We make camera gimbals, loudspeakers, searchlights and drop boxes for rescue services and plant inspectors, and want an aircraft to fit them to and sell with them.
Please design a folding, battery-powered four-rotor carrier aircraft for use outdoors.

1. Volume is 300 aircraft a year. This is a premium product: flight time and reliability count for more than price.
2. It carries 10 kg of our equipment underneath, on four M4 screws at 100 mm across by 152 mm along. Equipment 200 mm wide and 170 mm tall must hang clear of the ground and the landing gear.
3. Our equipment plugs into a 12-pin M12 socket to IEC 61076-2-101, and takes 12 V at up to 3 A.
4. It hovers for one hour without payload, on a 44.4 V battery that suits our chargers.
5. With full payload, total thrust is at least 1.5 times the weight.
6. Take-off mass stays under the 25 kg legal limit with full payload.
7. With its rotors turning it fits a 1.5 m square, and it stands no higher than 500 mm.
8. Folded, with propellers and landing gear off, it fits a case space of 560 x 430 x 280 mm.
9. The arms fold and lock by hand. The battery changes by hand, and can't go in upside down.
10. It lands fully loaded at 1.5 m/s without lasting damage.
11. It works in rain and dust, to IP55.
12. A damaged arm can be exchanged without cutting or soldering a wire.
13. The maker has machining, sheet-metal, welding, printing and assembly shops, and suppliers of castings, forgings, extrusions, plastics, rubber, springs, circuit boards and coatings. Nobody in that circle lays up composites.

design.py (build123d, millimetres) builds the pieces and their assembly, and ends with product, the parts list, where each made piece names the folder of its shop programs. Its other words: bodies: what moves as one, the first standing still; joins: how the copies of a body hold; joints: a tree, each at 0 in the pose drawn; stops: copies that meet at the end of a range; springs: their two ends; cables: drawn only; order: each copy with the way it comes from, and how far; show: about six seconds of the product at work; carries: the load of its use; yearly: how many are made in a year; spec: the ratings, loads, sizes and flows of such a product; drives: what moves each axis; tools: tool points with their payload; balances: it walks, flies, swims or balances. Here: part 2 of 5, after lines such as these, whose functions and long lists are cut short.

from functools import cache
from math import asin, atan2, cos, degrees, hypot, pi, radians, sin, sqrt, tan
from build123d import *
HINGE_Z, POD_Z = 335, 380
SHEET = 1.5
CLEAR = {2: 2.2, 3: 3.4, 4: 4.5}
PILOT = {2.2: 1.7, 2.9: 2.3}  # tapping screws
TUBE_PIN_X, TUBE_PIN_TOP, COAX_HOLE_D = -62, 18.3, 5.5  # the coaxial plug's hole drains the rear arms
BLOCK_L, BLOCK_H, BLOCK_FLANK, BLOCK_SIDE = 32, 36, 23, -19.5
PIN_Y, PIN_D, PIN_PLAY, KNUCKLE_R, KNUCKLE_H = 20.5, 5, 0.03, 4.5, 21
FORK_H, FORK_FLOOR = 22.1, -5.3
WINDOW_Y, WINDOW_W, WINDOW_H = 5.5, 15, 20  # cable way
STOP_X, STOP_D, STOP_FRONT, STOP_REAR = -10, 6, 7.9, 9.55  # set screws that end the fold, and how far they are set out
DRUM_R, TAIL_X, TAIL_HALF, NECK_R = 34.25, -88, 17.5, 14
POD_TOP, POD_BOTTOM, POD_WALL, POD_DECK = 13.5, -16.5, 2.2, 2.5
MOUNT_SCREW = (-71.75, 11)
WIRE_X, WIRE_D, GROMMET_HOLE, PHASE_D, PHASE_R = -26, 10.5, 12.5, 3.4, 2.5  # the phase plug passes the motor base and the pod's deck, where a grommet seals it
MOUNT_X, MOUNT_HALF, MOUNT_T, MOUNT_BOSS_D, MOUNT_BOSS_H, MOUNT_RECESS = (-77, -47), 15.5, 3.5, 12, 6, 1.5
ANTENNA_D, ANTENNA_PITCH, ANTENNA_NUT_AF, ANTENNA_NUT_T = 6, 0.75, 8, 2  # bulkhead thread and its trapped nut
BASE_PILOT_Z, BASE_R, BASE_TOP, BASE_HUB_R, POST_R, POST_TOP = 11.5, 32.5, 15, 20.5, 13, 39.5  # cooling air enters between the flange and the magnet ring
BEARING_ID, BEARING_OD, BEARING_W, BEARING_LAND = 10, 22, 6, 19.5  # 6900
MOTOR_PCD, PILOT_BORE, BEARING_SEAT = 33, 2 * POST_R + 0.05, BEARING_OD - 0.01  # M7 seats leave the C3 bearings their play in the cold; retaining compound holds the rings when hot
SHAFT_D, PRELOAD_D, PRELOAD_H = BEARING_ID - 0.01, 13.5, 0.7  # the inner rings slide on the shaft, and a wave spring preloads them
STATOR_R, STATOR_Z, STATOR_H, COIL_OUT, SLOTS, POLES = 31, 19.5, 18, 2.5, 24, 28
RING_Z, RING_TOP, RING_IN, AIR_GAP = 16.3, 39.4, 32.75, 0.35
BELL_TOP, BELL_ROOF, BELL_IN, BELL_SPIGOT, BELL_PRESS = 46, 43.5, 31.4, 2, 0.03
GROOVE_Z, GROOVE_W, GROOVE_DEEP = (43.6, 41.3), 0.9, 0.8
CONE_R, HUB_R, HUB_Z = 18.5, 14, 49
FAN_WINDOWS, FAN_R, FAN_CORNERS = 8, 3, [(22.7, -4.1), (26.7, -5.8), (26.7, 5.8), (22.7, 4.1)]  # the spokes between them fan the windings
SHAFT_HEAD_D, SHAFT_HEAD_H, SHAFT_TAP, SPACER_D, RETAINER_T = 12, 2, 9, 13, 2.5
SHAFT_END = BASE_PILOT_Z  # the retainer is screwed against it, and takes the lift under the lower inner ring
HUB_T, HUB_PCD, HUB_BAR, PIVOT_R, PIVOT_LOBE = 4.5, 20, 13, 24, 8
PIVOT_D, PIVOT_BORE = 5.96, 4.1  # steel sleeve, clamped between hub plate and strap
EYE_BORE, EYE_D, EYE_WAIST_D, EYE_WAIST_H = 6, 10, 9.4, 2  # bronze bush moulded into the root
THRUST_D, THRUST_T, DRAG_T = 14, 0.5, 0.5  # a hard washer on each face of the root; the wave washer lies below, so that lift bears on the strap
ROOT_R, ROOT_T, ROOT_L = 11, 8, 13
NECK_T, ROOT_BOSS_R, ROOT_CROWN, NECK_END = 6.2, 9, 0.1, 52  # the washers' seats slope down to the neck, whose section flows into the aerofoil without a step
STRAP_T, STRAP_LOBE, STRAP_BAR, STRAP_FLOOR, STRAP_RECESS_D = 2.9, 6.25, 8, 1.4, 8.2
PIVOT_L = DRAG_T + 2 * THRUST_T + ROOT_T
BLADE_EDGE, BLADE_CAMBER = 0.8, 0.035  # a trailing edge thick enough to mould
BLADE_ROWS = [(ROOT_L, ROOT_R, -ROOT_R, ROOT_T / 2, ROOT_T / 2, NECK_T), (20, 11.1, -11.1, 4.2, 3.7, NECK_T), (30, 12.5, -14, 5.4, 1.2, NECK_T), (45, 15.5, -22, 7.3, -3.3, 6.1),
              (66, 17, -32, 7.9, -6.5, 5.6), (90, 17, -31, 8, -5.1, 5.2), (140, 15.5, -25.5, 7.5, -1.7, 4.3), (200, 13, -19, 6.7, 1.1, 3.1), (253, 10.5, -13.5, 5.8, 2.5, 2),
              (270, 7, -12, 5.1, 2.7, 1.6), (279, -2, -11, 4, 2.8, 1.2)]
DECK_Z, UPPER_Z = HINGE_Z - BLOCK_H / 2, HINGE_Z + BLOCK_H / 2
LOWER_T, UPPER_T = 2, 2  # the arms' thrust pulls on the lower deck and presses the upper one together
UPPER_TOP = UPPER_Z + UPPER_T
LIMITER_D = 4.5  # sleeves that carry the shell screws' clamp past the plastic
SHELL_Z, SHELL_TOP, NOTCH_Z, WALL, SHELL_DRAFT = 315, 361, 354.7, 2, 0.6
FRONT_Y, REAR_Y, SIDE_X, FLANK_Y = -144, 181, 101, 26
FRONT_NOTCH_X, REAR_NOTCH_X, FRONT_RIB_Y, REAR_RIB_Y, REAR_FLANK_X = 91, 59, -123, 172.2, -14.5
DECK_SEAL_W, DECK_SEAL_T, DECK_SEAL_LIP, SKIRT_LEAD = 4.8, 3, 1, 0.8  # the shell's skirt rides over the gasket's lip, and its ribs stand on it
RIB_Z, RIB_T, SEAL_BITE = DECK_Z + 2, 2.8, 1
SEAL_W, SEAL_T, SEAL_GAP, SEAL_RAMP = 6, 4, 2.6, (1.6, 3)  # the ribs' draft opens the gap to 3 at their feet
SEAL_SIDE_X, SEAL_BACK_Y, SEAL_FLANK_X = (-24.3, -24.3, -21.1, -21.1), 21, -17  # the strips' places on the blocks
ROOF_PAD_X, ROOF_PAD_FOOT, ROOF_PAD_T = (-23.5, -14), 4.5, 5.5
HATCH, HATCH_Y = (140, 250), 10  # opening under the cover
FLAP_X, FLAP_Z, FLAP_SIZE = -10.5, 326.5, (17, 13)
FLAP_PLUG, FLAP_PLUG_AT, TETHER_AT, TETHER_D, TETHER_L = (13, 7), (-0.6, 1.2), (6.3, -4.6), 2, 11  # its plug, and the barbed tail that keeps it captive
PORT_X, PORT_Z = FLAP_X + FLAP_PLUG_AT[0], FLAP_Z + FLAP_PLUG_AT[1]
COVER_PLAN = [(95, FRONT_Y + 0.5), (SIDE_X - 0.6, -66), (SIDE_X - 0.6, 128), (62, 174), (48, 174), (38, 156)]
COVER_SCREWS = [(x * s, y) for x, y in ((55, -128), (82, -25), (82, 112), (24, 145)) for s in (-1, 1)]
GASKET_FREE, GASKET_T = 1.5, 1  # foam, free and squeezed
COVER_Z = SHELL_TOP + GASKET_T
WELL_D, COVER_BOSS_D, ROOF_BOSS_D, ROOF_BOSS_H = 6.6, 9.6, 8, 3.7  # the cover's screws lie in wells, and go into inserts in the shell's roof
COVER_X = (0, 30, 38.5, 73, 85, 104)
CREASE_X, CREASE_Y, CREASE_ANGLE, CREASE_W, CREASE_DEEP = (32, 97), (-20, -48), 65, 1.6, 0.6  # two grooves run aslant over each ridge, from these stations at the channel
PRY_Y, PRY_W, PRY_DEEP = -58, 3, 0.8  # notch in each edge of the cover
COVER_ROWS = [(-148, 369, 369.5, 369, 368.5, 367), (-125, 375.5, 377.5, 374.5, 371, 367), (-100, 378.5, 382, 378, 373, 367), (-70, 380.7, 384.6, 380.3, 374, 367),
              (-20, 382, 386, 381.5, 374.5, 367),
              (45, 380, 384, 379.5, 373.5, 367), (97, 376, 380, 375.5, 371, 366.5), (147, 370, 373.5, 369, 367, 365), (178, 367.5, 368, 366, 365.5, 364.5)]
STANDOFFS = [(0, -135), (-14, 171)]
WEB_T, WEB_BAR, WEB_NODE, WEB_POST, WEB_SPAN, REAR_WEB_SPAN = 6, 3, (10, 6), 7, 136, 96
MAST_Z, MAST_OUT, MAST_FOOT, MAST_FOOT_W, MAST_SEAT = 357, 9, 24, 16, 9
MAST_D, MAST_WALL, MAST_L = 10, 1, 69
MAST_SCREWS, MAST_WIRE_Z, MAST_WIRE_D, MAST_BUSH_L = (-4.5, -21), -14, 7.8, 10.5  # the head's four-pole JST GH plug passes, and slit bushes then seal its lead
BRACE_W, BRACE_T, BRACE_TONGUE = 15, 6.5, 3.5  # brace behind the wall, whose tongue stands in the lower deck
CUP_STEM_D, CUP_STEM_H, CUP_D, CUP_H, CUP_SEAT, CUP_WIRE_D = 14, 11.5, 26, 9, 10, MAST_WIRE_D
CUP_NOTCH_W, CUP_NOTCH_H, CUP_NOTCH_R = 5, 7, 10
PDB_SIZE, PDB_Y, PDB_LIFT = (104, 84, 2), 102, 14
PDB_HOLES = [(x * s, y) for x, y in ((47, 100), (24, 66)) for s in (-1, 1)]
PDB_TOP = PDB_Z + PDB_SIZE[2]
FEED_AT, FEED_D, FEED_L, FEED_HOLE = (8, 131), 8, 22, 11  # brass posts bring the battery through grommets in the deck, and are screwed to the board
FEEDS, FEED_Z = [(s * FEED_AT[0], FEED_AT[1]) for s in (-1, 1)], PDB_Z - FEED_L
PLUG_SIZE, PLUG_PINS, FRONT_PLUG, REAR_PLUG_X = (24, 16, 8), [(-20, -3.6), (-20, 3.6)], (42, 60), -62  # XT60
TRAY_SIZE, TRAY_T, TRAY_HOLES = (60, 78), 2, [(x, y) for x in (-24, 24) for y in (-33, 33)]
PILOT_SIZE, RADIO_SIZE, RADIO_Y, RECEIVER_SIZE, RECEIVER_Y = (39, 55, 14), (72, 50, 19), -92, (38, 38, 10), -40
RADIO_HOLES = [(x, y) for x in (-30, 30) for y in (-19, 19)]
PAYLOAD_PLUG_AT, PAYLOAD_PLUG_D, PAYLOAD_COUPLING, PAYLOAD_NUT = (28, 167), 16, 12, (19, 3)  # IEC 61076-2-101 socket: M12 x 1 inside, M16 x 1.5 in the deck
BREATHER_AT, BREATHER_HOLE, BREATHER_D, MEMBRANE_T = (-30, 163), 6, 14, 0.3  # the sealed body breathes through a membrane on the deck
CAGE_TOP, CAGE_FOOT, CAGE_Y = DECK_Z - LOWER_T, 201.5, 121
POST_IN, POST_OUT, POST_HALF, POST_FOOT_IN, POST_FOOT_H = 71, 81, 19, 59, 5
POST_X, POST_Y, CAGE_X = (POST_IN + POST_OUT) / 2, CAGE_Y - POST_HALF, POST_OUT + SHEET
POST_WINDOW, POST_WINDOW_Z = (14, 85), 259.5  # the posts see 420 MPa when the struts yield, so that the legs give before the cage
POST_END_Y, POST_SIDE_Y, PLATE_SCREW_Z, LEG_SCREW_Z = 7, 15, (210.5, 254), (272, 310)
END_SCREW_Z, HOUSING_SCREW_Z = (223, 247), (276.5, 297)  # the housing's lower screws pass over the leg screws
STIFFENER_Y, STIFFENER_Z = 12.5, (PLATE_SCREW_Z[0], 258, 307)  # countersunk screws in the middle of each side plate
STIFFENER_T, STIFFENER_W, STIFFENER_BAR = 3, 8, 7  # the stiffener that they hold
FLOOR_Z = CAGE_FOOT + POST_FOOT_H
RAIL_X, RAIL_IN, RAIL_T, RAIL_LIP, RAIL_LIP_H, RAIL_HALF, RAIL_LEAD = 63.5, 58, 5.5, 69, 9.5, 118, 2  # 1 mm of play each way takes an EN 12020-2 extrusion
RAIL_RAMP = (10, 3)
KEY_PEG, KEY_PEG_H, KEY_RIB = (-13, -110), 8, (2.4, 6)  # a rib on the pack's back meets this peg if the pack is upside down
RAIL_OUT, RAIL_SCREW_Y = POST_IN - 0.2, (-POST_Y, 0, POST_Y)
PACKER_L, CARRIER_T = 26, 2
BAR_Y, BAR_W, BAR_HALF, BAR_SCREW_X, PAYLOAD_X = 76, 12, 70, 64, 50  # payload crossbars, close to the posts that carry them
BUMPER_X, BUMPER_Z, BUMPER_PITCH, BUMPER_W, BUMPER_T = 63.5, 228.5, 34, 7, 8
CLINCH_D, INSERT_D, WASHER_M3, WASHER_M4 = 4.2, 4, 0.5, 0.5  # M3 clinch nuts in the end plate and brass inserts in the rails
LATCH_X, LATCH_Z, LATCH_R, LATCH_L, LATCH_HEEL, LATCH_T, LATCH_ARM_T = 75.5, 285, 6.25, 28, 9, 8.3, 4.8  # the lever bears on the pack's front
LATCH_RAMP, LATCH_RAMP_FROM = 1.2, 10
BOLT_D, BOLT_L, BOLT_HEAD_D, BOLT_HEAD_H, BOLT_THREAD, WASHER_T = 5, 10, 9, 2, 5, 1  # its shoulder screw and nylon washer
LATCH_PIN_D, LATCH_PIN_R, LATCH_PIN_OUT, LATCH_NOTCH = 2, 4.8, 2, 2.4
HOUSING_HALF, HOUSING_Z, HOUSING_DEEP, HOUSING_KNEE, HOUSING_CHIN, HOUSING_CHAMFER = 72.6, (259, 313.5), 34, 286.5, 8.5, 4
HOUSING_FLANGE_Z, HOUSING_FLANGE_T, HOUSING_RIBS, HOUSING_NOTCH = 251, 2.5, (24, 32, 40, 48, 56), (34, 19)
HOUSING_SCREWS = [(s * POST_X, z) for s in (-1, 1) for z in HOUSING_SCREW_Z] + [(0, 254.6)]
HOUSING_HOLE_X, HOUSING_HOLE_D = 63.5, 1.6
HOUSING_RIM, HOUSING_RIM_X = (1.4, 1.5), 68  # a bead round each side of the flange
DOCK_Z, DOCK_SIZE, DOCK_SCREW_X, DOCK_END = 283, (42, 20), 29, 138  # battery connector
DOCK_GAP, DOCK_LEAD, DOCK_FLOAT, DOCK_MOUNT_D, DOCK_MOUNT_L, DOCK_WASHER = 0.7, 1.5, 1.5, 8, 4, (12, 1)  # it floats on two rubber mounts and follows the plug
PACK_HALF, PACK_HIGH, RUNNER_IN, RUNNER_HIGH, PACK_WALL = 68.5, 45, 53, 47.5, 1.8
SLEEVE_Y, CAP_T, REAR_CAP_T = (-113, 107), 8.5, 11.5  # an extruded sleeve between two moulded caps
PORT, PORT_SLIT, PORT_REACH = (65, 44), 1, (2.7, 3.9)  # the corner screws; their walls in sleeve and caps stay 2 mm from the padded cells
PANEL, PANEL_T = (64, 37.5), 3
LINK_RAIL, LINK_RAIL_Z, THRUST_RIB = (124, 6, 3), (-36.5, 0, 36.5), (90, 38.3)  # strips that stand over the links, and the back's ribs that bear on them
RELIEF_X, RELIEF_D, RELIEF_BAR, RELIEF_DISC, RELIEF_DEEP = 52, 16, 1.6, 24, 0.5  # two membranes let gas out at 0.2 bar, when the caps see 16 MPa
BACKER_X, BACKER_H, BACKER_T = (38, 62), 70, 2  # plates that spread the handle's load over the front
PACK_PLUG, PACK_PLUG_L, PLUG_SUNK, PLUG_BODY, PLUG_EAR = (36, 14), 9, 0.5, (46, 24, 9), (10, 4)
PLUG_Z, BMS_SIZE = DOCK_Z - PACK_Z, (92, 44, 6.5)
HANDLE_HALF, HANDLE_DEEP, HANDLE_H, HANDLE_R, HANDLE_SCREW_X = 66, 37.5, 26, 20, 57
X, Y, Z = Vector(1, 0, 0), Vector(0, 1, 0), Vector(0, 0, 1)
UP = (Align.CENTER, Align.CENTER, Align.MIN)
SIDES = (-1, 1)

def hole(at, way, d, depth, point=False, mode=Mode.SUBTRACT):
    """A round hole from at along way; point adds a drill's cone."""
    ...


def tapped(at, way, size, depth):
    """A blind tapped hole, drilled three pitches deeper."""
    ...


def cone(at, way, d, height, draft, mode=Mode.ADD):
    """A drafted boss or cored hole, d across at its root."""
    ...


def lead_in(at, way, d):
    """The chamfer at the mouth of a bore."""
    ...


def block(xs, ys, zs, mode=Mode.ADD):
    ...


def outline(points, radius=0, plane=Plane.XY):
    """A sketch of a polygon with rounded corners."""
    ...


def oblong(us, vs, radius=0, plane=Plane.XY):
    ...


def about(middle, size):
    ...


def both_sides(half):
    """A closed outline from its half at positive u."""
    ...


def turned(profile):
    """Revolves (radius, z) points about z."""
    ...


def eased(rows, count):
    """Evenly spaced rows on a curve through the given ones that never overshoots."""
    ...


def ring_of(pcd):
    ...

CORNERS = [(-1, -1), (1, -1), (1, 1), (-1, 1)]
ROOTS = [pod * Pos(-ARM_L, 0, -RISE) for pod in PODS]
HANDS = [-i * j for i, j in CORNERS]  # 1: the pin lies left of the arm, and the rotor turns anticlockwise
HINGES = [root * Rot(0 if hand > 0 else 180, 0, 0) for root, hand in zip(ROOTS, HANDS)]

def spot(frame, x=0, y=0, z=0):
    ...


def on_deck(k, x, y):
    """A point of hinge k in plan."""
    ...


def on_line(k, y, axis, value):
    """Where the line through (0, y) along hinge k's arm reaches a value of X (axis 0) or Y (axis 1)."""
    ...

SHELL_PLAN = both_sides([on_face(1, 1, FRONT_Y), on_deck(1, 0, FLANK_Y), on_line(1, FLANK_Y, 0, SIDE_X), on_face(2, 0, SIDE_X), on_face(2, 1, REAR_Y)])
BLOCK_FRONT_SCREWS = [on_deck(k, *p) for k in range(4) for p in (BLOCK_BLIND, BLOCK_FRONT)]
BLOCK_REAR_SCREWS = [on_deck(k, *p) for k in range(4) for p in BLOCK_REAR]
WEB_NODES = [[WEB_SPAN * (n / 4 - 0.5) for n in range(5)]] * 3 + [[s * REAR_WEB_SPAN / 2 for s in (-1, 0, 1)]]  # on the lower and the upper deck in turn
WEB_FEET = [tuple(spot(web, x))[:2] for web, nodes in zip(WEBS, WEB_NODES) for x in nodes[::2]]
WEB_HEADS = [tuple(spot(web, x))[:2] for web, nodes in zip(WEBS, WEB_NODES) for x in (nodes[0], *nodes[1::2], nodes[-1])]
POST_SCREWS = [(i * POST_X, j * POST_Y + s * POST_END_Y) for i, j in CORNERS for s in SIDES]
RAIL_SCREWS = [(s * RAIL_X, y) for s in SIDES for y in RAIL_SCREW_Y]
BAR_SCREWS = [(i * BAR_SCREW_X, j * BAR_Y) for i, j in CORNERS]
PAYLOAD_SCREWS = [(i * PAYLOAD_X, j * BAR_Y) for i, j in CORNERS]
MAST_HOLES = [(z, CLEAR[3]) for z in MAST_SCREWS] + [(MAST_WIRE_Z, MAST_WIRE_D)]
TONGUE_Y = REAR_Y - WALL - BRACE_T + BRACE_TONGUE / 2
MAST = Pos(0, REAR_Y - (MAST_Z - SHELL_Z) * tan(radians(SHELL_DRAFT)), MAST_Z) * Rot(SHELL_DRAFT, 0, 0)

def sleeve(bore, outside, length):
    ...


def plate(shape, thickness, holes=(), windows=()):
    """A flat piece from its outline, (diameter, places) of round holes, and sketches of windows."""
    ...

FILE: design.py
@cache
def make_antenna_mount():
    """Hangs from z = 0."""
    with BuildPart() as mount:
        plan = [(MOUNT_X[0], MOUNT_HALF), (TUBE_PIN_X + 5, MOUNT_HALF), (MOUNT_X[1], 4)]
        extrude(outline(plan + [(x, -y) for x, y in reversed(plan)], 2), MOUNT_T, dir=-Z, taper=3)
        cone((TUBE_PIN_X, 0, 0), -Z, MOUNT_BOSS_D + 0.6, MOUNT_BOSS_H, 3)
        gusset = [(TUBE_PIN_X + 4, -1), (TUBE_PIN_X + 4, 0.3 - MOUNT_BOSS_H), (TUBE_PIN_X + 8, 0.3 - MOUNT_BOSS_H), (MOUNT_X[1] - 0.5, 0.3 - MOUNT_T), (MOUNT_X[1] - 0.5, -1)]
        extrude(outline(gusset, plane=Plane.XZ), 1.5, both=True)
        for s in SIDES:
            for k in range(2):
                block(about(TUBE_PIN_X + 1.5 - 4.5 * k, 2.2), (s * (MOUNT_HALF - 2), s * (MOUNT_HALF + 1)), (-MOUNT_T, -MOUNT_RECESS), Mode.SUBTRACT)
            hole((MOUNT_SCREW[0], s * MOUNT_SCREW[1], 0), -Z, CLEAR[3], MOUNT_T)
            hole((MOUNT_SCREW[0], s * MOUNT_SCREW[1], -MOUNT_T), Z, 6.2, MOUNT_RECESS)
        hole((TUBE_PIN_X, 0, 0), -Z, ANTENNA_D + 0.3, MOUNT_BOSS_H)
        with BuildSketch():
            with Locations((TUBE_PIN_X, 0)):
                RegularPolygon(ANTENNA_NUT_AF / 2 + 0.15, 6, major_radius=False)
        extrude(amount=-ANTENNA_NUT_T - 0.2, mode=Mode.SUBTRACT)
    return mount.part


# Motors and propellers

BEARING_Z = (BASE_PILOT_Z, POST_TOP - BEARING_W)
BASE_OUTSIDE = [(POST_R - 0.4, BASE_PILOT_Z), (POST_R, BASE_PILOT_Z + 0.4), (POST_R, POD_TOP), (BASE_R, POD_TOP), (BASE_R, BASE_TOP), (BASE_HUB_R, BASE_TOP), (BASE_HUB_R, STATOR_Z),
                (POST_R, STATOR_Z), (POST_R, POST_TOP - 0.4), (POST_R - 0.4, POST_TOP)]
BASE_INSIDE = [(BEARING_SEAT / 2 + 0.3, POST_TOP), (BEARING_SEAT / 2, POST_TOP - 0.3), (BEARING_SEAT / 2, BEARING_Z[1]), (BEARING_LAND / 2, BEARING_Z[1]),
               (BEARING_LAND / 2, BEARING_Z[0] + BEARING_W),
               (BEARING_SEAT / 2, BEARING_Z[0] + BEARING_W), (BEARING_SEAT / 2, BASE_PILOT_Z + 0.3), (BEARING_SEAT / 2 + 0.3, BASE_PILOT_Z)]


@cache
def make_motor_base():
    with BuildPart() as base:
        turned(BASE_OUTSIDE + BASE_INSIDE)
        for at in ring_of(MOTOR_PCD):
            hole((*at, POD_TOP), Z, 4, STATOR_Z - POD_TOP)
        hole((WIRE_X, 0, POD_TOP), Z, WIRE_D, BASE_TOP - POD_TOP)
    return base.part


BELL_BORE, BELL_SPIGOT_R = SHAFT_D - BELL_PRESS, RING_IN - 0.03


@cache
def make_bell():
    lip = RING_TOP - BELL_SPIGOT
    with BuildPart() as bell:
        turned([(BELL_BORE / 2, BELL_ROOF), (BELL_IN, BELL_ROOF), (BELL_IN, lip), (BELL_SPIGOT_R, lip), (BELL_SPIGOT_R, RING_TOP), (DRUM_R, RING_TOP), (DRUM_R, BELL_TOP - 0.5),
                (DRUM_R - 0.5, BELL_TOP),
                (CONE_R, BELL_TOP), (HUB_R, HUB_Z), (BELL_BORE / 2, HUB_Z)])
        for z in GROOVE_Z:
            revolve(oblong((DRUM_R - GROOVE_DEEP, DRUM_R + 1), (z, z + GROOVE_W), plane=Plane.XZ), Axis.Z, mode=Mode.SUBTRACT)
        for at in ring_of(HUB_PCD):
            hole((*at, HUB_Z), -Z, 3, HUB_Z - BELL_ROOF)
        with BuildSketch(Plane.XY.offset(BELL_ROOF)):
            with PolarLocations(0, FAN_WINDOWS):
                Polygon(*FAN_CORNERS, align=None)
            offset(amount=FAN_R)
        extrude(amount=BELL_TOP - BELL_ROOF, mode=Mode.SUBTRACT)
    return bell.part


@cache
def make_shaft():
    r, top = SHAFT_D / 2, HUB_Z + SHAFT_HEAD_H
    with BuildPart() as shaft:
        turned([(0, SHAFT_END), (r - 0.4, SHAFT_END), (r, SHAFT_END + 0.4), (r, HUB_Z), (SHAFT_HEAD_D / 2, HUB_Z), (SHAFT_HEAD_D / 2, top), (0, top)])
        tapped((0, 0, SHAFT_END), Z, 4, SHAFT_TAP)
    return shaft.part


@cache
def make_bell_spacer():
    return sleeve(BEARING_ID + 0.1, SPACER_D, BELL_ROOF - POST_TOP - PRELOAD_H)


@cache
def make_retainer():
    return sleeve(4.2, SPACER_D, RETAINER_T)


@cache
def make_pivot_sleeve():
    with BuildPart() as part:
        turned([(0, 0), (PIVOT_D / 2, 0), (PIVOT_D / 2, PIVOT_L - 0.2), (PIVOT_D / 2 - 0.2, PIVOT_L), (0, PIVOT_L)])
        hole((0, 0, 0), Z, PIVOT_BORE, PIVOT_L)
    return part.part


EYE_WAIST = about(ROOT_T / 2, EYE_WAIST_H)


def eye_body(mode=Mode.ADD):
    """The outside of the blade's bush; the nylon keys into its waist."""
    r, waist = EYE_D / 2, EYE_WAIST_D / 2
    profile = [(0, 0), (r, 0), (r, EYE_WAIST[0]), (waist, EYE_WAIST[0]), (waist, EYE_WAIST[1]), (r, EYE_WAIST[1]), (r, ROOT_T), (0, ROOT_T)]
    revolve(outline(profile, plane=Plane.XZ), Axis.Z, mode=mode)


@cache
def make_blade_bush():
    with BuildPart() as bush:
        eye_body()
        hole((0, 0, 0), Z, EYE_BORE, ROOT_T)
    return bush.part


def dog_bone(lobe, bar, middle=0):
    with BuildSketch() as shape:
        Rectangle(2 * PIVOT_R, bar)
        with Locations((-PIVOT_R, 0), (PIVOT_R, 0)):
            Circle(lobe)
        if middle:
            Circle(middle)
        fillet([v for v in shape.vertices() if abs(abs(v.Y) - bar / 2) < 1e-6], 3.5)
    return shape.sketch


@cache
def make_hub_plate():
    holes = [(SHAFT_HEAD_D + 0.1, [(0, 0)]), (CLEAR[3], ring_of(HUB_PCD)), (4, [(s * PIVOT_R, 0) for s in SIDES])]
    return plate(dog_bone(PIVOT_LOBE, HUB_BAR, HUB_R), HUB_T, holes)


@cache
def make_hub_strap():
    with BuildPart() as strap:
        extrude(dog_bone(STRAP_LOBE, STRAP_BAR), STRAP_T)
        for s in SIDES:
            hole((s * PIVOT_R, 0, 0), Z, PIVOT_BORE, STRAP_T)
            hole((s * PIVOT_R, 0, STRAP_FLOOR), Z, STRAP_RECESS_D, STRAP_T)
    return strap.part


def foil_share(x):
    """How far the root's slab has become an aerofoil at station x."""
    t = min((x - ROOT_L) / (NECK_END - ROOT_L), 1)
    return t * t * (3 - 2 * t)


def camber_point(row, s):
    """The mean line at s of the chord, from the leading edge."""
    x, lead, trail, high, low, _ = row
    return Vector(x, lead + (trail - lead) * s, high + (low - high) * s + 4 * BLADE_CAMBER * foil_share(x) * (lead - trail) * s * (1 - s))


def rim(start, tip, end):
    """A parabola through its tip."""
    return Edge.make_bezier(start, tip * 2 - (start + end) / 2, end)


def aerofoil(row):
    """Back, trailing edge, face and nose."""
    share, thick, crown = foil_share(row[0]), row[5], ROOT_CROWN / (row[1] - row[2])

    def half(s):
        return share * ((thick - BLADE_EDGE / 2) * 1.54 * sqrt(s) * (1 - s) ** 1.5 + BLADE_EDGE / 2 * sqrt(s)) + (1 - share) * thick / 2

    spread = [1 - cos(pi / 2 * k / 8) for k in range(1, 9)]
    first = share * spread[0] + (1 - share) * crown
    chord = [first + (1 - crown - first) * (s - spread[0]) / (1 - spread[0]) for s in spread]
    back, face = ([camber_point(row, s) + Z * side * half(s) for s in chord] for side in (1, -1))
    curve = lambda points: Edge.make_spline(points, parameters=list(range(len(points))))
    return Face(Wire([curve(back), rim(back[-1], camber_point(row, 1), face[-1]), curve(face[::-1]), rim(face[0], camber_point(row, 0), back[0])]))


BLADE_STATIONS = eased(BLADE_ROWS, 30)


@cache
def make_blade_ccw():
    bottom, top = about(ROOT_T / 2, NECK_T)
    with BuildPart() as blade:
        with BuildSketch(Plane.YZ) as half_root:
            with BuildLine():
                low, high = Vector(ROOT_R - ROOT_CROWN, bottom), Vector(ROOT_R - ROOT_CROWN, top)
                add(rim(low, Vector(ROOT_R, ROOT_T / 2), high))
                Polyline(high, (0, top), (0, bottom), low)
            make_face()
        revolve(half_root.sketch, Axis.Z, 180)
        extrude(half_root.sketch + mirror(half_root.sketch, Plane.XZ, mode=Mode.PRIVATE), ROOT_L, dir=X)
        loft([aerofoil(row) for row in BLADE_STATIONS])
        turned([(0, 0), (THRUST_D / 2, 0), (ROOT_BOSS_R, bottom), (ROOT_BOSS_R, top), (THRUST_D / 2, ROOT_T), (0, ROOT_T)])
        flat = [(0.3 - ROOT_R, 0), (0.2 - ROOT_R, ROOT_T / 2), (0.3 - ROOT_R, ROOT_T), (-2 * ROOT_R, ROOT_T), (-2 * ROOT_R, 0)]  # for the gate
        extrude(outline(flat, plane=Plane.XZ), ROOT_R, both=True, mode=Mode.SUBTRACT)
        eye_body(Mode.SUBTRACT)
    return blade.part


@cache
def make_blade_cw():
    return mirror(make_blade_ccw(), Plane.XZ)


# Body

def body_plan(inset=0, z=0, radius=0):
    with BuildSketch(Plane.XY.offset(z)) as plan:
        Polygon(*SHELL_PLAN, align=None)
        if inset:
            offset(amount=-inset, kind=Kind.INTERSECTION)
        waist = [v for v in plan.vertices() if abs(v.X) < SIDE_X + 1 and -100 < v.Y < 0]
        fillet(waist, 14 + inset)
        if radius:
            fillet([v for v in plan.vertices() if abs(v.Y) > 95], radius)
    return plan.sketch


def pin_reliefs():
    return 2 * KNUCKLE_R + 1.5, [on_deck(k, 0, PIN_Y) for k in range(4)]


def on_block(k, xs, ys):
    """An oblong of hinge k in plan."""
    return [on_deck(k, xs[i], ys[j]) for i, j in ((0, 0), (1, 0), (1, 1), (0, 1))]


def notch_corner(k):
    """Where the shell's end wall stops at hinge k."""
    x, y = (FRONT_NOTCH_X, FRONT_Y) if k < 2 else (REAR_NOTCH_X, REAR_Y)
    return CORNERS[k][0] * x, y


def rib_back(k, play=0):
    """The inner side of the rib that runs from that corner to the block, and ends along it."""
    (x, y), (s, j) = notch_corner(k), CORNERS[k]
    inside, back, end = x - s * (2.1 + play), BLOCK_SIDE - SEAL_GAP - RIB_T - play, SEAL_SIDE_X[k] - 2.5 - 2 * play
    return [on_deck(k, end, BLOCK_SIDE - SEAL_GAP * (not play)), on_deck(k, end, back), on_line(k, back, 0, inside), (inside, y + 5 * j * play)]


def seal_ribs(k):
    """The ribs that press the two strips of hinge k, in plan."""
    x, y = notch_corner(k)
    outside, face = x + 1.6 * CORNERS[k][0], BLOCK_FLANK + SEAL_GAP
    side = [(outside, y), on_line(k, BLOCK_SIDE - SEAL_GAP, 0, outside), *rib_back(k)]
    if k < 2:
        return side, on_block(k, (-BLOCK_L - SEAL_GAP - RIB_T, -BLOCK_L - SEAL_GAP), (SEAL_BACK_Y - 2, FLANK_Y))
    toe, back, front, far = SEAL_FLANK_X - 2, REAR_FLANK_X - 2.2, REAR_FLANK_X + 0.5, 2 * BLOCK_FLANK + 4
    return side, [on_deck(k, *p) for p in ((toe, face), (front, face), (front, far), (back, far), (back, face + RIB_T), (toe, face + RIB_T))]


@cache
def make_lower_deck():
    screws = BLOCK_FRONT_SCREWS + BLOCK_REAR_SCREWS + POST_SCREWS + RAIL_SCREWS + STANDOFFS + WEB_FEET + PDB_HOLES + TRAY_HOLES + [(x, RADIO_Y + y) for x, y in RADIO_HOLES]
    holes = [(CLEAR[3], screws), (FEED_HOLE, FEEDS), (PAYLOAD_PLUG_D + 0.2, [PAYLOAD_PLUG_AT]), (BREATHER_HOLE, [BREATHER_AT]), pin_reliefs()]
    slot = oblong(about(0, BRACE_W + 0.8), about(TONGUE_Y, BRACE_TONGUE + 0.8), 0.3)
    return plate(body_plan(WALL + 0.3, radius=2), LOWER_T, holes, [slot])

def web_blank(nodes):
    """A zigzag between two end posts; it lies flat, with y up."""
    (wide, high), reach = WEB_NODE, WEB_NODE[0] / 2 - 1
    with BuildPart() as web:
        with BuildSketch():
            for n, (a, b) in enumerate(zip(nodes, nodes[1:])):
                ends = (high / 2, BLOCK_H - high / 2)[::-1 if n % 2 else 1]
                start, end = Vector(a + reach * bool(n), ends[0]), Vector(b - reach * (b < nodes[-1]), ends[1])
                SlotCenterPoint((start + end) / 2, end, WEB_BAR)
            with Locations(*[(x, BLOCK_H - high / 2 if n % 2 else high / 2) for n, x in enumerate(nodes) if 0 < n < len(nodes) - 1]):
                Rectangle(wide, high)
            with Locations(*[(x, BLOCK_H / 2) for x in (nodes[0], nodes[-1])]):
                Rectangle(WEB_POST, BLOCK_H)
        extrude(amount=WEB_T)
    return web.part


def deck_web(nodes):
    with BuildPart() as web:
        add(web_blank(nodes))
        for n, x in enumerate(nodes[1:-1], 1):
            hole((x, BLOCK_H * (n % 2), WEB_T / 2), Y * (-1) ** n, 3, WEB_NODE[1])
        for x in (nodes[0], nodes[-1]):
            for y, way in ((0, Y), (BLOCK_H, -Y)):
                tapped((x, y, WEB_T / 2), way, 3, 7.5)
    return web.part


@cache
def make_deck_web():
    return deck_web(WEB_NODES[0])


@cache
def make_rear_web():
    return deck_web(WEB_NODES[-1])


@cache
def make_upper_deck():
    # access windows and reliefs for the shell's ribs
    windows = [oblong((-58, 58), (-110, RECEIVER_Y - 22), 18), outline(both_sides([(74, RECEIVER_Y + 22), (74, 106), (46, 138)]), 14),
               oblong(about(0, BRACE_W + 2), (REAR_Y - WALL - BRACE_T - 3, REAR_Y + 5), 2)]
    for k in range(4):
        windows.append(outline([on_deck(k, BLOCK_L / 2, BLOCK_SIDE), *rib_back(k, 0.6)], 0.8))
        behind = (-BLOCK_L - SEAL_GAP - RIB_T - 0.6, -BLOCK_L), (SEAL_BACK_Y - SEAL_W / 2 - 0.7, FLANK_Y + 2)
        beside = (SEAL_FLANK_X - SEAL_W / 2 - 0.7, 5), (BLOCK_FLANK, 2 * BLOCK_FLANK + 6)
        windows.append(outline(on_block(k, *(behind if k < 2 else beside)), 0.8))
    return plate(body_plan(WALL + 1, radius=2), UPPER_T, [(CLEAR[3], BLOCK_FRONT_SCREWS + BLOCK_REAR_SCREWS + STANDOFFS + WEB_HEADS), pin_reliefs()], windows)


def hinge_notches():
    """The openings in the shell's wall round the hinges, in plan."""
    front = [(FRONT_NOTCH_X, FRONT_Y - 12), (170, FRONT_Y - 12), on_deck(1, FORK_FLOOR, 45), on_deck(1, FORK_FLOOR, 0), (FRONT_NOTCH_X, FRONT_RIB_Y + 4)]
    rear = [(REAR_NOTCH_X, REAR_Y + 12), (125, REAR_Y + 12), on_deck(2, REAR_FLANK_X, 60), on_deck(2, REAR_FLANK_X, 0), (REAR_NOTCH_X, REAR_RIB_Y - 4)]
    return [[(s * x, y) for x, y in points] for points in (front, rear) for s in SIDES]


def flap_window(play=0):
    return oblong(about(PORT_X, FLAP_PLUG[0] + play), about(PORT_Z, FLAP_PLUG[1] + play), 2, Plane.XZ.offset(-FRONT_Y))


@cache
def shell_moulding():
    high = SHELL_TOP - SHELL_Z
    with BuildPart() as room:
        extrude(body_plan(WALL, SHELL_Z), high - WALL, taper=SHELL_DRAFT)
        extrude(body_plan(WALL - SKIRT_LEAD, SHELL_Z), 2 * SKIRT_LEAD, taper=30)
        for k in range(4):  # ribs and return walls beside the hinges
            for rib in seal_ribs(k):
                extrude(outline(rib, plane=Plane.XY.offset(SHELL_TOP)), SHELL_TOP - RIB_Z, dir=-Z, taper=SHELL_DRAFT, mode=Mode.SUBTRACT)
    with BuildPart() as shell:
        extrude(body_plan(0, SHELL_Z, 1.5), high, taper=SHELL_DRAFT)
        add(room.part, mode=Mode.SUBTRACT)
        for points in hinge_notches():
            extrude(outline(points, plane=Plane.XY.offset(SHELL_Z)), NOTCH_Z - SHELL_Z, taper=SHELL_DRAFT, mode=Mode.SUBTRACT)
        for at in BLOCK_FRONT_SCREWS:
            cone((*at, SHELL_TOP - WALL), -Z, LIMITER_D + 3, SHELL_TOP - WALL - UPPER_TOP, 1)
            hole((*at, SHELL_TOP), -Z, LIMITER_D + 0.2, SHELL_TOP - UPPER_Z)
        for at in COVER_SCREWS:
            cone((*at, SHELL_TOP - WALL), -Z, ROOF_BOSS_D, ROOF_BOSS_H, 1)
            hole((*at, SHELL_TOP), -Z, INSERT_D, WALL + ROOF_BOSS_H - 1)
        extrude(oblong(about(0, HATCH[0]), about(HATCH_Y, HATCH[1]), 15, Plane.XY.offset(SHELL_TOP)), -WALL, mode=Mode.SUBTRACT)
        extrude(flap_window(), WALL + 1, dir=Y, mode=Mode.SUBTRACT)
    return shell.part


def shell_holes():
    """Mouth, way and diameter of the holes drilled in the shell's walls."""
    inward = spot(MAST, y=-1) - spot(MAST)
    mast = [(spot(MAST, z=z), inward, d) for z, d in MAST_HOLES]
    tether = [(spot(FLAP, *TETHER_AT), spot(FLAP, z=-1) - spot(FLAP), TETHER_D + 0.2)]
    return mast + tether + [(spot(h, STOP_X, FLANK_Y), spot(h, y=-1) - spot(h), STOP_D + 0.5) for h in HINGES[:2]]


@cache
def make_shell():
    with BuildPart() as shell:
        add(shell_moulding())
        for at, way, d in shell_holes():
            hole(at - way, way, d, WALL + 2)
    return shell.part


def dome(drop=0):
    """The cover's top, as a solid that runs past its plan."""
    sections = []
    for y, channel, *heights in eased(COVER_ROWS, 14):
        half = [(x, z - drop) for x, z in zip(COVER_X[1:], (channel, *heights))]
        sections.append(Face(Wire.make_polygon([(x, y, z) for x, z in both_sides(half + [(COVER_X[-1], SHELL_TOP - 10)])])))
    with BuildPart() as part:
        loft(sections)
    return part.part


def cover_plan(inset=0, z=COVER_Z):
    with BuildSketch(Plane.XY.offset(z)) as plan:
        Polygon(*both_sides(COVER_PLAN), align=None)
        if inset:
            offset(amount=-inset, kind=Kind.INTERSECTION)
    return plan.sketch


@cache
def make_cover():
    with BuildPart() as room:
        extrude(cover_plan(WALL), 30, taper=1.5)
        add(dome(WALL + 0.1), mode=Mode.INTERSECT)
        for at in COVER_SCREWS:
            cone((*at, COVER_Z), Z, COVER_BOSS_D, 30, -1, Mode.SUBTRACT)
    run, half = (CREASE_X[1] - CREASE_X[0]) * tan(radians(CREASE_ANGLE)), CREASE_W / 2 / cos(radians(CREASE_ANGLE))
    with BuildPart() as creases:
        for s in SIDES:
            for y in CREASE_Y:
                strip = [(s * CREASE_X[0], y - half), (s * CREASE_X[1], y + run - half), (s * CREASE_X[1], y + run + half), (s * CREASE_X[0], y + half)]
                extrude(outline(strip, plane=Plane.XY.offset(COVER_Z)), 30, dir=Z)
        add(dome(CREASE_DEEP), mode=Mode.SUBTRACT)
    with BuildPart() as cover:
        extrude(cover_plan(), 30, taper=1.5)
        add(dome(), mode=Mode.INTERSECT)
        add(creases.part, mode=Mode.SUBTRACT)
        for s in SIDES:
            notch = oblong((s * (COVER_PLAN[1][0] - PRY_DEEP), s * (SIDE_X + 2)), about(PRY_Y, PRY_W), plane=Plane.XY.offset(COVER_Z))
            extrude(notch, 8, dir=Z, taper=-1.5, mode=Mode.SUBTRACT)
        add(room.part, mode=Mode.SUBTRACT)
        for at in COVER_SCREWS:
            hole((*at, SHELL_TOP), Z, COVER_BOSS_D, GASKET_T, mode=Mode.ADD)
            cone((*at, SHELL_TOP + WALL), Z, WELL_D, 30, -1, Mode.SUBTRACT)
            hole((*at, SHELL_TOP), Z, CLEAR[3], WALL)
    return cover.part


@cache
def make_cover_gasket():
    return plate(cover_plan(0.3, 0), GASKET_FREE, windows=[cover_plan(5.3, 0)])


@cache
def make_deck_gasket():
    """It follows the shell's skirt and ribs, and runs round the backs of the hinge blocks."""
    side, back, flank = BLOCK_SIDE + 0.5, 0.5 - BLOCK_L, BLOCK_FLANK - 0.5
    with BuildSketch() as bay:
        add(body_plan(WALL - DECK_SEAL_LIP))
        for k, (s, j) in enumerate(CORNERS):
            (x, y), far = notch_corner(k), 3 * BLOCK_FLANK
            way = [(SEAL_SIDE_X[k] + SEAL_W / 2, side), (back, side)] + ([(back, far)] if k < 2 else [(back, flank), (REAR_FLANK_X, flank), (REAR_FLANK_X, far)])
            add(outline([(x, y + 5 * j), on_line(k, BLOCK_SIDE - SEAL_T, 0, x), *(on_deck(k, *p) for p in way + [(BLOCK_L, far), (BLOCK_L, side)])]), mode=Mode.SUBTRACT)
    collar, tongue = (oblong(about(0, BRACE_W + 2 * more), about(TONGUE_Y, BRACE_TONGUE + 2 * more), 0.5) for more in (3.2, -0.2))
    with BuildSketch() as gasket:
        add(bay.sketch)
        offset(amount=-DECK_SEAL_W, kind=Kind.INTERSECTION, mode=Mode.SUBTRACT)
        add(collar)
        with Locations(PAYLOAD_PLUG_AT):
            RegularPolygon(PAYLOAD_NUT[0] / 2, 6, major_radius=False, mode=Mode.SUBTRACT)
    return plate(gasket.sketch, DECK_SEAL_T, windows=[tongue])


@cache
def make_corner_seal():
    """Its sticky back lies on x = 0, and y is up; the shell's rib rides over the ramp."""
    high = SHELL_TOP - WALL + SEAL_BITE - RIB_Z
    return plate(outline([(0, 0), (SEAL_T, 0), (SEAL_T, high - SEAL_RAMP[1]), (SEAL_T - SEAL_RAMP[0], high), (0, high)]), SEAL_W)


@cache
def make_roof_pad():
    """In the hinge's frame; it lies between the deck's screws and the shell's bosses, from one strip to the other."""
    (back, front), side, flank = ROOF_PAD_X, BLOCK_SIDE - SEAL_BITE, BLOCK_FLANK + 0.5 + SEAL_BITE
    heel, toe, low, high = SEAL_SIDE_X[0] - SEAL_W / 2, -BLOCK_L - SEAL_BITE, BLOCK_SIDE + ROOF_PAD_FOOT, BLOCK_FLANK - ROOF_PAD_FOOT
    return plate(outline([(heel, side), (front, side), (front, flank), (toe, flank), (toe, high), (back, high), (back, low), (heel, low)], 0.5), ROOF_PAD_T)


FLAP = Pos(FLAP_X, FRONT_Y + (FLAP_Z - SHELL_Z) * tan(radians(SHELL_DRAFT)), FLAP_Z) * Rot(90 - SHELL_DRAFT, 0, 0)


@cache
def make_flap():
    with BuildPart() as flap:
        extrude(oblong(about(0, FLAP_SIZE[0]), about(0, FLAP_SIZE[1]), 2.5), 1.5)
        chamfer(flap.edges().group_by(Axis.Z)[-1], 0.7)
        plug = lambda more: [about(middle, size + more) for middle, size in zip(FLAP_PLUG_AT, FLAP_PLUG)]
        extrude(oblong(*plug(0.2), 2), -WALL)
        extrude(oblong(*plug(0.7), 2.2, Plane.XY.offset(-WALL)), -0.7, taper=30)  # retaining lip
        hole((*TETHER_AT, 0), -Z, TETHER_D, TETHER_L, mode=Mode.ADD)
        cone((*TETHER_AT, -TETHER_L), -Z, TETHER_D + 1.2, 2.5, 20)
        block(about(0, 7), (-FLAP_SIZE[1] / 2, 1.5 - FLAP_SIZE[1] / 2), (0, 0.5), Mode.SUBTRACT)  # nail notch
    return flap.part


@cache
def make_mast_foot():
    """Its back lies on y = 0, its top on z = 0."""
    with BuildPart() as foot:
        block(about(0, MAST_FOOT_W), (0, MAST_OUT), (-MAST_FOOT, 0))
        hole((0, MAST_OUT, 0), -Z, MAST_FOOT_W, MAST_FOOT, mode=Mode.ADD)
        tip = MAST_OUT + MAST_FOOT_W / 2
        extrude(outline([(tip - 7, -MAST_FOOT), (tip + 1, -MAST_FOOT), (tip + 1, 8 - MAST_FOOT)], plane=Plane.YZ), MAST_FOOT_W, both=True, mode=Mode.SUBTRACT)
        hole((0, MAST_OUT, 0), -Z, MAST_D + 0.1, MAST_SEAT)
        lead_in((0, MAST_OUT, 0), -Z, MAST_D + 0.1)
        hole((0, MAST_OUT, 0), -Z, MAST_D - 2 * MAST_WALL, MAST_D / 2 - MAST_WALL - MAST_WIRE_Z, point=True)
        hole((0, 0, MAST_WIRE_Z), Y, MAST_WIRE_D, MAST_OUT)
        hole((0, 0, MAST_SCREWS[0]), Y, 3, MAST_OUT)
        tapped((0, 0, MAST_SCREWS[1]), Y, 3, 4.5)
    return foot.part


@cache
def make_mast_brace():
    """Lies on its side: x runs in from the wall, and y up."""
    heel, toe, step = RIB_Z - MAST_Z, CAGE_TOP - MAST_Z, BRACE_T - BRACE_TONGUE
    with BuildPart() as brace:
        extrude(outline([(0, 0), (0, heel), (step, heel), (step, toe), (BRACE_T, toe), (BRACE_T, 0)], 0.5), BRACE_W)
        for y, d in MAST_HOLES:
            hole((0, y, BRACE_W / 2), X, d, BRACE_T)
    return brace.part


@cache
def make_mast_tube():
    return sleeve(MAST_D - 2 * MAST_WALL, MAST_D, MAST_L)


@cache
def make_mast_cup():
    top = CUP_STEM_H + CUP_H
    with BuildPart() as cup:
        turned([(0, 0), (CUP_STEM_D / 2 - 0.5, 0), (CUP_STEM_D / 2, 0.5), (CUP_STEM_D / 2, CUP_STEM_H), (CUP_D / 2 - 1, CUP_STEM_H), (CUP_D / 2, CUP_STEM_H + 1), (CUP_D / 2, top),
                (0, top)])
        hole((0, 0, 0), Z, MAST_D + 0.1, CUP_SEAT)
        hole((0, 0, 0), Z, CUP_WIRE_D, top)
        with BuildSketch(Plane.XY.offset(top)):
            SlotCenterPoint((0, -CUP_D / 2), (0, -CUP_NOTCH_R), CUP_NOTCH_W)
        extrude(amount=-CUP_NOTCH_H, mode=Mode.SUBTRACT)
    return cup.part


@cache
def make_pilot_tray():
    return plate(oblong(about(0, TRAY_SIZE[0]), about(0, TRAY_SIZE[1]), 5), TRAY_T, [(CLEAR[3], TRAY_HOLES)])


PLUGS = [Pos(s * FRONT_PLUG[0], FRONT_PLUG[1], PDB_TOP) * Rot(0, 0, -90) for s in SIDES] + [ROOTS[k] * Pos(REAR_PLUG_X, HANDS[k] * WINDOW_Y, PDB_TOP - HINGE_Z) for k in (2, 3)]


@cache
def make_power_board():
    pins = [tuple(spot(plug, *at))[:2] for plug in PLUGS for at in PLUG_PINS]
    holes = [(3.2, PDB_HOLES), (4.3, FEEDS), (2.7, pins)]
    return plate(oblong(about(0, PDB_SIZE[0]), about(PDB_Y, PDB_SIZE[1])), PDB_SIZE[2], holes)


# Battery cage

LATCH_PIN = (LATCH_X + LATCH_PIN_R * cos(pi / 4), LATCH_Z - LATCH_PIN_R * sin(pi / 4))


@cache
def make_post():
    """The right-hand post about y = 0; both ends are alike, so that it serves each corner."""
    with BuildPart() as post:
        block((POST_IN, POST_OUT), about(0, 2 * POST_HALF), (CAGE_FOOT, CAGE_TOP))
        block((POST_FOOT_IN, CAGE_X), about(0, 2 * POST_HALF), (CAGE_FOOT, FLOOR_Z))
        extrude(oblong(about(0, POST_WINDOW[0]), about(POST_WINDOW_Z, POST_WINDOW[1]), 5.5, Plane.YZ), CAGE_X, mode=Mode.SUBTRACT)
        hole((RAIL_X, 0, CAGE_FOOT), Z, CLEAR[3], POST_FOOT_H)
        tapped((POST_OUT, 0, PLATE_SCREW_Z[0]), -X, 2, 4.5)
        column = POST_HALF - POST_WINDOW[0] / 2
        for s in SIDES:
            for z in PLATE_SCREW_Z + LEG_SCREW_Z:
                hole((POST_IN, s * POST_SIDE_Y, z), X, 3, POST_OUT - POST_IN)
            for z in END_SCREW_Z + HOUSING_SCREW_Z:
                hole((POST_X, s * POST_HALF, z), Y * -s, 3, column + 2)
            hole((LATCH_X, s * POST_HALF, LATCH_Z), Y * -s, 4, column)
            hole((LATCH_PIN[0], s * POST_HALF, LATCH_PIN[1]), Y * -s, LATCH_PIN_D, column)
            tapped((POST_X, s * POST_END_Y, CAGE_TOP), -Z, 3, 7.5)
            tapped((POST_X, s * POST_END_Y, CAGE_FOOT), Z, 3, 7.5)
    return post.part


def post_spots(heights):
    return [(j * POST_Y + s * POST_SIDE_Y, z) for j in SIDES for s in SIDES for z in heights]


STIFFENER_SCREWS = [(s * STIFFENER_Y, z) for z in STIFFENER_Z[::2] for s in SIDES] + [(0, STIFFENER_Z[1])]
FLUSH_POST_SCREWS = [(s * POST_Y, PLATE_SCREW_Z[0]) for s in SIDES]
FLUSH_SCREWS, SINK_D = STIFFENER_SCREWS + FLUSH_POST_SCREWS, 4.5  # ISO 10642 M2


@cache
def side_plate_blank():
    return plate(oblong((-CAGE_Y, CAGE_Y), (FLOOR_Z, CAGE_TOP), 1), SHEET, [(CLEAR[3], post_spots(PLATE_SCREW_Z + LEG_SCREW_Z))])


@cache
def make_side_plate():
    with BuildPart() as part:
        add(side_plate_blank())
        with Locations(*[(*at, SHEET) for at in FLUSH_SCREWS]):
            CounterSinkHole(CLEAR[2] / 2, SINK_D / 2, counter_sink_angle=90)
    return part.part


@cache
def make_side_stiffener():
    with BuildSketch() as shape:
        add(oblong(about(0, STIFFENER_W), STIFFENER_Z[::2]))
        with Locations(*[(0, z) for z in STIFFENER_Z[::2]]):
            SlotCenterToCenter(2 * STIFFENER_Y, STIFFENER_BAR)
        fillet([v for v in shape.vertices() if abs(v.X) < STIFFENER_W], 3)
    return plate(shape.sketch, STIFFENER_T, [(2, STIFFENER_SCREWS)])


END_SCREWS = [(s * POST_X, z) for s in SIDES for z in END_SCREW_Z]
BUMPER_SCREWS = [(s * BUMPER_X, BUMPER_Z + t * BUMPER_PITCH / 2) for s in SIDES for t in SIDES]
DOCK_SCREWS = [(s * DOCK_SCREW_X, DOCK_Z) for s in SIDES]
END_PLATE_NUTS = BUMPER_SCREWS + HOUSING_SCREWS[-1:] + DOCK_SCREWS


@cache
def make_end_plate():
    window = oblong(about(0, DOCK_SIZE[0] + 2 * DOCK_FLOAT), about(DOCK_Z, DOCK_SIZE[1] + 2 * DOCK_FLOAT), 3)
    return plate(oblong((-CAGE_X, CAGE_X), (FLOOR_Z, CAGE_TOP), 1), SHEET, [(CLEAR[3], END_SCREWS + HOUSING_SCREWS[:-1]), (CLINCH_D, END_PLATE_NUTS)], [window])


@cache
def make_floor():
    # lightening windows
    windows = [oblong((-48, 48), ys, 8) for ys in ((-104, -62), (-38, 38), (62, 104))]
    return plate(oblong((-RAIL_OUT, RAIL_OUT), (-CAGE_Y, CAGE_Y - 0.2), 1), SHEET, [(CLEAR[3], RAIL_SCREWS), (CLINCH_D, [KEY_PEG])], windows)


@cache
def make_carrier_plate():
    # lightening window and payload holes
    window = oblong((-54, 54), (8 - BAR_Y, BAR_Y - 8), 8)
    holes = [(CLEAR[3], RAIL_SCREWS + POST_SCREWS + BAR_SCREWS), (CLEAR[4], PAYLOAD_SCREWS)]
    return plate(oblong((-CAGE_X, CAGE_X), (-CAGE_Y, CAGE_Y), 1), CARRIER_T, holes, [window])


@cache
def make_packer():
    return plate(oblong((POST_FOOT_IN, CAGE_X), about(0, PACKER_L), 1), POST_FOOT_H, [(CLEAR[3], [(RAIL_X, 0)])])


@cache
def make_crossbar():
    holes = [(3, [(s * BAR_SCREW_X, 0) for s in SIDES]), (4, [(s * PAYLOAD_X, 0) for s in SIDES])]
    return plate(oblong((-BAR_HALF, BAR_HALF), about(0, BAR_W), 1), POST_FOOT_H, holes)


@cache
def make_bumper():
    with BuildSketch() as shape:
        SlotCenterToCenter(BUMPER_PITCH, BUMPER_W, rotation=90)
    return plate(shape.sketch, BUMPER_T, [(CLEAR[3], [(0, s * BUMPER_PITCH / 2) for s in SIDES])])


@cache
def make_rail():
    """The lower right rail, on z = 0."""
    with BuildPart() as rail:
        block((RAIL_IN, RAIL_OUT), (-RAIL_HALF, RAIL_HALF), (0, RAIL_T))
        lip = [(RAIL_OUT, -RAIL_HALF), (RAIL_OUT - 1, -RAIL_HALF), (RAIL_LIP, 3 * RAIL_LEAD - RAIL_HALF), (RAIL_LIP, RAIL_HALF - 3 * RAIL_LEAD), (RAIL_OUT - 1, RAIL_HALF),
               (RAIL_OUT, RAIL_HALF)]
        extrude(outline(lip), RAIL_LIP_H)
        for s in SIDES:
            ramp = [(s * (RAIL_HALF - RAIL_RAMP[0]), RAIL_T), (s * RAIL_HALF, RAIL_T), (s * RAIL_HALF, RAIL_T - RAIL_RAMP[1])]
            extrude(outline(ramp, plane=Plane.YZ.offset(RAIL_IN)), RAIL_LIP - RAIL_IN, dir=X, mode=Mode.SUBTRACT)
        for y in RAIL_SCREW_Y:
            hole((RAIL_X, y, 0), Z, INSERT_D, RAIL_T)
    return rail.part


@cache
def make_latch():
    """Its back lies on z = 0, and the lever points along +y."""
    reach, side = LATCH_PIN_R * cos(pi / 4), (LATCH_PIN_D + 0.1) / 2 * cos(pi / 4)
    with BuildPart() as latch:
        with BuildSketch(Plane.XY.offset(LATCH_T)) as lever:
            add(oblong((-LATCH_R, LATCH_R), (-LATCH_HEEL, LATCH_L)))
            fillet(lever.vertices().group_by(Axis.Y)[0], 5)
            fillet(lever.vertices().group_by(Axis.Y)[-1], 2)
        extrude(amount=-LATCH_ARM_T)
        Cylinder(LATCH_R, LATCH_T - 1, align=UP)
        hole((0, 0, 0), Z, BOLT_D + 0.1, LATCH_T)
        back = LATCH_T - LATCH_ARM_T
        for s in SIDES:  # ramps that draw the pack home
            ramp = [(s * (LATCH_R - LATCH_RAMP), back), (s * LATCH_R, back), (s * LATCH_R, back + LATCH_RAMP)]
            extrude(outline(ramp, plane=Plane.XZ.offset(-LATCH_RAMP_FROM)), LATCH_L, dir=Y, mode=Mode.SUBTRACT)
            cone((s * (LATCH_R + 0.1), LATCH_RAMP_FROM, back), Z, 2 * (LATCH_RAMP + 0.1), LATCH_RAMP + 0.05, 45, Mode.SUBTRACT)
        with BuildSketch():
            with BuildLine():
                sweep_path = ThreePointArc((-reach, -reach), (0, -LATCH_PIN_R), (reach, -reach))
            SlotArc(sweep_path, LATCH_PIN_D + 0.1)
            add(outline([(-reach - side, side - reach), (0, -LATCH_PIN_R), (reach + side, side - reach), (reach + side + 3, side - reach - 3), (0, -2 * LATCH_R),
                         (-reach - side - 3, side - reach - 3)]))
        extrude(amount=LATCH_NOTCH, mode=Mode.SUBTRACT)
    return latch.part


def housing_body(inset=0):
    """The chamfered box, from the end plate at y = 0."""
    (low, high), deep, lean = HOUSING_Z, HOUSING_DEEP - inset, tan(radians(1))
    half, start = HOUSING_HALF - inset, -1 if inset else 0
    side = [(start, low + inset), (HOUSING_CHIN - inset * 0.4, low + inset + 0.2), (deep, HOUSING_KNEE + inset * 0.4), (deep, high - inset - deep * lean), (start, high - inset)]
    cut = HOUSING_CHAMFER - inset * 0.6
    plan = both_sides([(half, start), (half - deep * lean, deep - 3 * cut), (half - deep * lean - cut, deep + 0.1)])
    with BuildPart() as box:
        extrude(outline(side, plane=Plane.YZ), HOUSING_HALF + 1, both=True)
        extrude(outline(plan), high + 1, mode=Mode.INTERSECT)
    return box.part


def housing_notch(height):
    """The way of the battery leads through the roof."""
    with BuildPart() as notch:
        plan = both_sides([(HOUSING_NOTCH[0] / 2 + 1, -1), (HOUSING_NOTCH[0] / 2, HOUSING_NOTCH[1])])
        extrude(outline(plan, plane=Plane.XY.offset(HOUSING_Z[1] - 5)), height)
    return notch.part


@cache
def make_connector_housing():
    outside, inside, notch = housing_body(), housing_body(WALL), housing_notch(8)
    with BuildPart() as housing:
        with BuildSketch(Plane.XZ) as flange:
            with Locations((0, HOUSING_FLANGE_Z)):
                Rectangle(2 * CAGE_X, HOUSING_Z[1] + 0.5 - HOUSING_FLANGE_Z, align=(Align.CENTER, Align.MIN))
            fillet(flange.vertices().group_by(Axis.Y)[0], 10)
            fillet(flange.vertices().group_by(Axis.Y)[-1], 3)
        extrude(amount=-HOUSING_FLANGE_T)
        with BuildSketch(Plane.XZ.offset(-HOUSING_FLANGE_T)):
            add(flange.sketch_local)
            offset(amount=-HOUSING_RIM[0], mode=Mode.SUBTRACT)
            Rectangle(2 * HOUSING_RIM_X, 2 * CAGE_TOP, mode=Mode.SUBTRACT)
        extrude(amount=-HOUSING_RIM[1], taper=1)
        add(outside)
        for x in (s * x for x in HOUSING_RIBS for s in SIDES):
            rib = [(1, HOUSING_FLANGE_Z + 1), (HOUSING_FLANGE_T + 0.6, HOUSING_FLANGE_Z + 1), (HOUSING_CHIN - 2, HOUSING_Z[0] + 1), (1, HOUSING_Z[0] + 1)]
            extrude(outline(rib, plane=Plane.YZ.offset(x)), 0.7, both=True)
        add(inside, mode=Mode.SUBTRACT)
        add(notch, mode=Mode.SUBTRACT)
        for x, z in HOUSING_SCREWS:
            hole((x, 0, z), Y, CLEAR[3], HOUSING_FLANGE_T)
        for s in SIDES:
            hole((s * HOUSING_HOLE_X, 0, HOUSING_SCREWS[-1][1]), Y, HOUSING_HOLE_D, HOUSING_FLANGE_T)
    return housing.part


# Battery: z along the pack, toward the handle, but away from it in the back cap

def quartered(corner):
    """A closed outline from its points in the first quadrant."""
    return both_sides([(x, -y) for x, y in reversed(corner)] + corner)


def pack_outline(z=0):
    corner = [(PACK_HALF, RUNNER_HIGH), (RUNNER_IN + 2.5, RUNNER_HIGH), (RUNNER_IN, PACK_HIGH)]
    return outline(quartered(corner), 2.5, Plane.XY.offset(z))


def pack_room(reach, radius=0):
    """The inside, whose corners are cut off at reach from the screws."""
    x, y, corner = PACK_HALF - PACK_WALL, PACK_HIGH - PACK_WALL, sum(PORT) - reach * sqrt(2)
    return outline(quartered([(x, corner - x), (corner - y, y)]), radius)


PORTS = [(i * PORT[0], j * PORT[1]) for i, j in CORNERS]


@cache
def make_battery_sleeve():
    with BuildPart() as part:
        with BuildSketch():
            add(pack_outline())
            add(pack_room(PORT_REACH[0], 1.5), mode=Mode.SUBTRACT)
            for at, (i, j) in zip(PORTS, CORNERS):
                with Locations(Location(at, degrees(atan2(-j, -i)))):
                    Circle(PILOT[2.2] / 2, mode=Mode.SUBTRACT)
                    Rectangle(PORT_REACH[1], PORT_SLIT, align=(Align.MIN, Align.CENTER), mode=Mode.SUBTRACT)
        extrude(amount=SLEEVE_Y[1] - SLEEVE_Y[0])
    return part.part


def pack_cap(depth):
    extrude(pack_outline(), depth, taper=1)
    extrude(pack_room(PORT_REACH[1]), depth - WALL, taper=1, mode=Mode.SUBTRACT)
    for at in PORTS:
        hole((*at, 0), Z, 2.5, depth)
        cone((*at, depth), -Z, 4.6, depth - 3, 0.5, Mode.SUBTRACT)

HANDLE_SCREWS = [(s * HANDLE_SCREW_X, 0) for s in SIDES]
GAUGE_LEAD_Y, COLLAR_D, COLLAR_H = 7, 5.4, 2.5  # the gauge's leads pass the backer in moulded collars
GAUGE_LEADS = [(HANDLE_SCREW_X, s * GAUGE_LEAD_Y) for s in SIDES]


@cache
def make_battery_front():
    with BuildPart() as cap:
        pack_cap(CAP_T)
        extrude(oblong((-PANEL[0] - 2, PANEL[0] + 2), (-PANEL[1] - 2, PANEL[1] + 2), 3, Plane.XY.offset(CAP_T)), PANEL_T, taper=30)
        extrude(oblong((-PANEL[0], PANEL[0]), (-PANEL[1], PANEL[1]), 3, Plane.XY.offset(CAP_T - WALL)), PANEL_T, taper=30, mode=Mode.SUBTRACT)
        for at in GAUGE_LEADS:
            cone((*at, CAP_T + PANEL_T - WALL), -Z, COLLAR_D, COLLAR_H, 1)
        for at in HANDLE_SCREWS + GAUGE_LEADS:
            hole((*at, CAP_T + PANEL_T), -Z, 3.2, WALL + COLLAR_H)
    return cap.part


@cache
def make_handle_backer():
    return plate(oblong(BACKER_X, about(0, BACKER_H), 2), BACKER_T, [(3.2, HANDLE_SCREWS[1:]), (COLLAR_D + 0.4, GAUGE_LEADS)])


PLUG_SCREWS, RELIEFS = ([(s * x, PLUG_Z) for s in SIDES] for x in (DOCK_SCREW_X, RELIEF_X))


@cache
def make_battery_back():
    floor = REAR_CAP_T - WALL
    with BuildPart() as cap:
        pack_cap(REAR_CAP_T)
        extrude(oblong(about(0, DOCK_SIZE[0] + 0.2), about(PLUG_Z, DOCK_SIZE[1] + 0.2), 2), REAR_CAP_T, mode=Mode.SUBTRACT)
        for at in PLUG_SCREWS:
            cone((*at, floor), -Z, PLUG_EAR[0], WALL, 1)
            cone((*at, REAR_CAP_T), -Z, 6.4, WALL, 1, Mode.SUBTRACT)
            hole((*at, floor), -Z, CLEAR[3], WALL)
        with BuildSketch(Plane.XY.offset(floor)):
            with Locations(*RELIEFS):
                Circle(RELIEF_D / 2)
                with GridLocations(RELIEF_D / 3, 0, 2, 1):
                    Rectangle(RELIEF_BAR, RELIEF_D, mode=Mode.SUBTRACT)
        extrude(amount=WALL, mode=Mode.SUBTRACT)
        for at in RELIEFS:
            hole((*at, REAR_CAP_T), -Z, RELIEF_DISC + 0.6, RELIEF_DEEP)
        for s in SIDES:
            extrude(oblong(about(0, THRUST_RIB[0]), about(s * THRUST_RIB[1], 1.5), plane=Plane.XY.offset(floor)), floor, dir=-Z, taper=0.6)
        extrude(oblong(about(KEY_PEG[0], KEY_RIB[0]), (PACK_HIGH - 1, PACK_HIGH + KEY_RIB[1])), REAR_CAP_T, taper=1)
    return cap.part


def arch(half, deep, radius, start=0, lean=1):
    """A U in the handle's plan, open toward the pack."""
    with BuildSketch(Plane.XZ) as shape:
        Polygon(*both_sides([(half, start), (half - (deep - start) * tan(radians(lean)), deep)]), align=None)
        fillet(shape.vertices().group_by(Axis.Y)[-1], radius)
    return shape.sketch
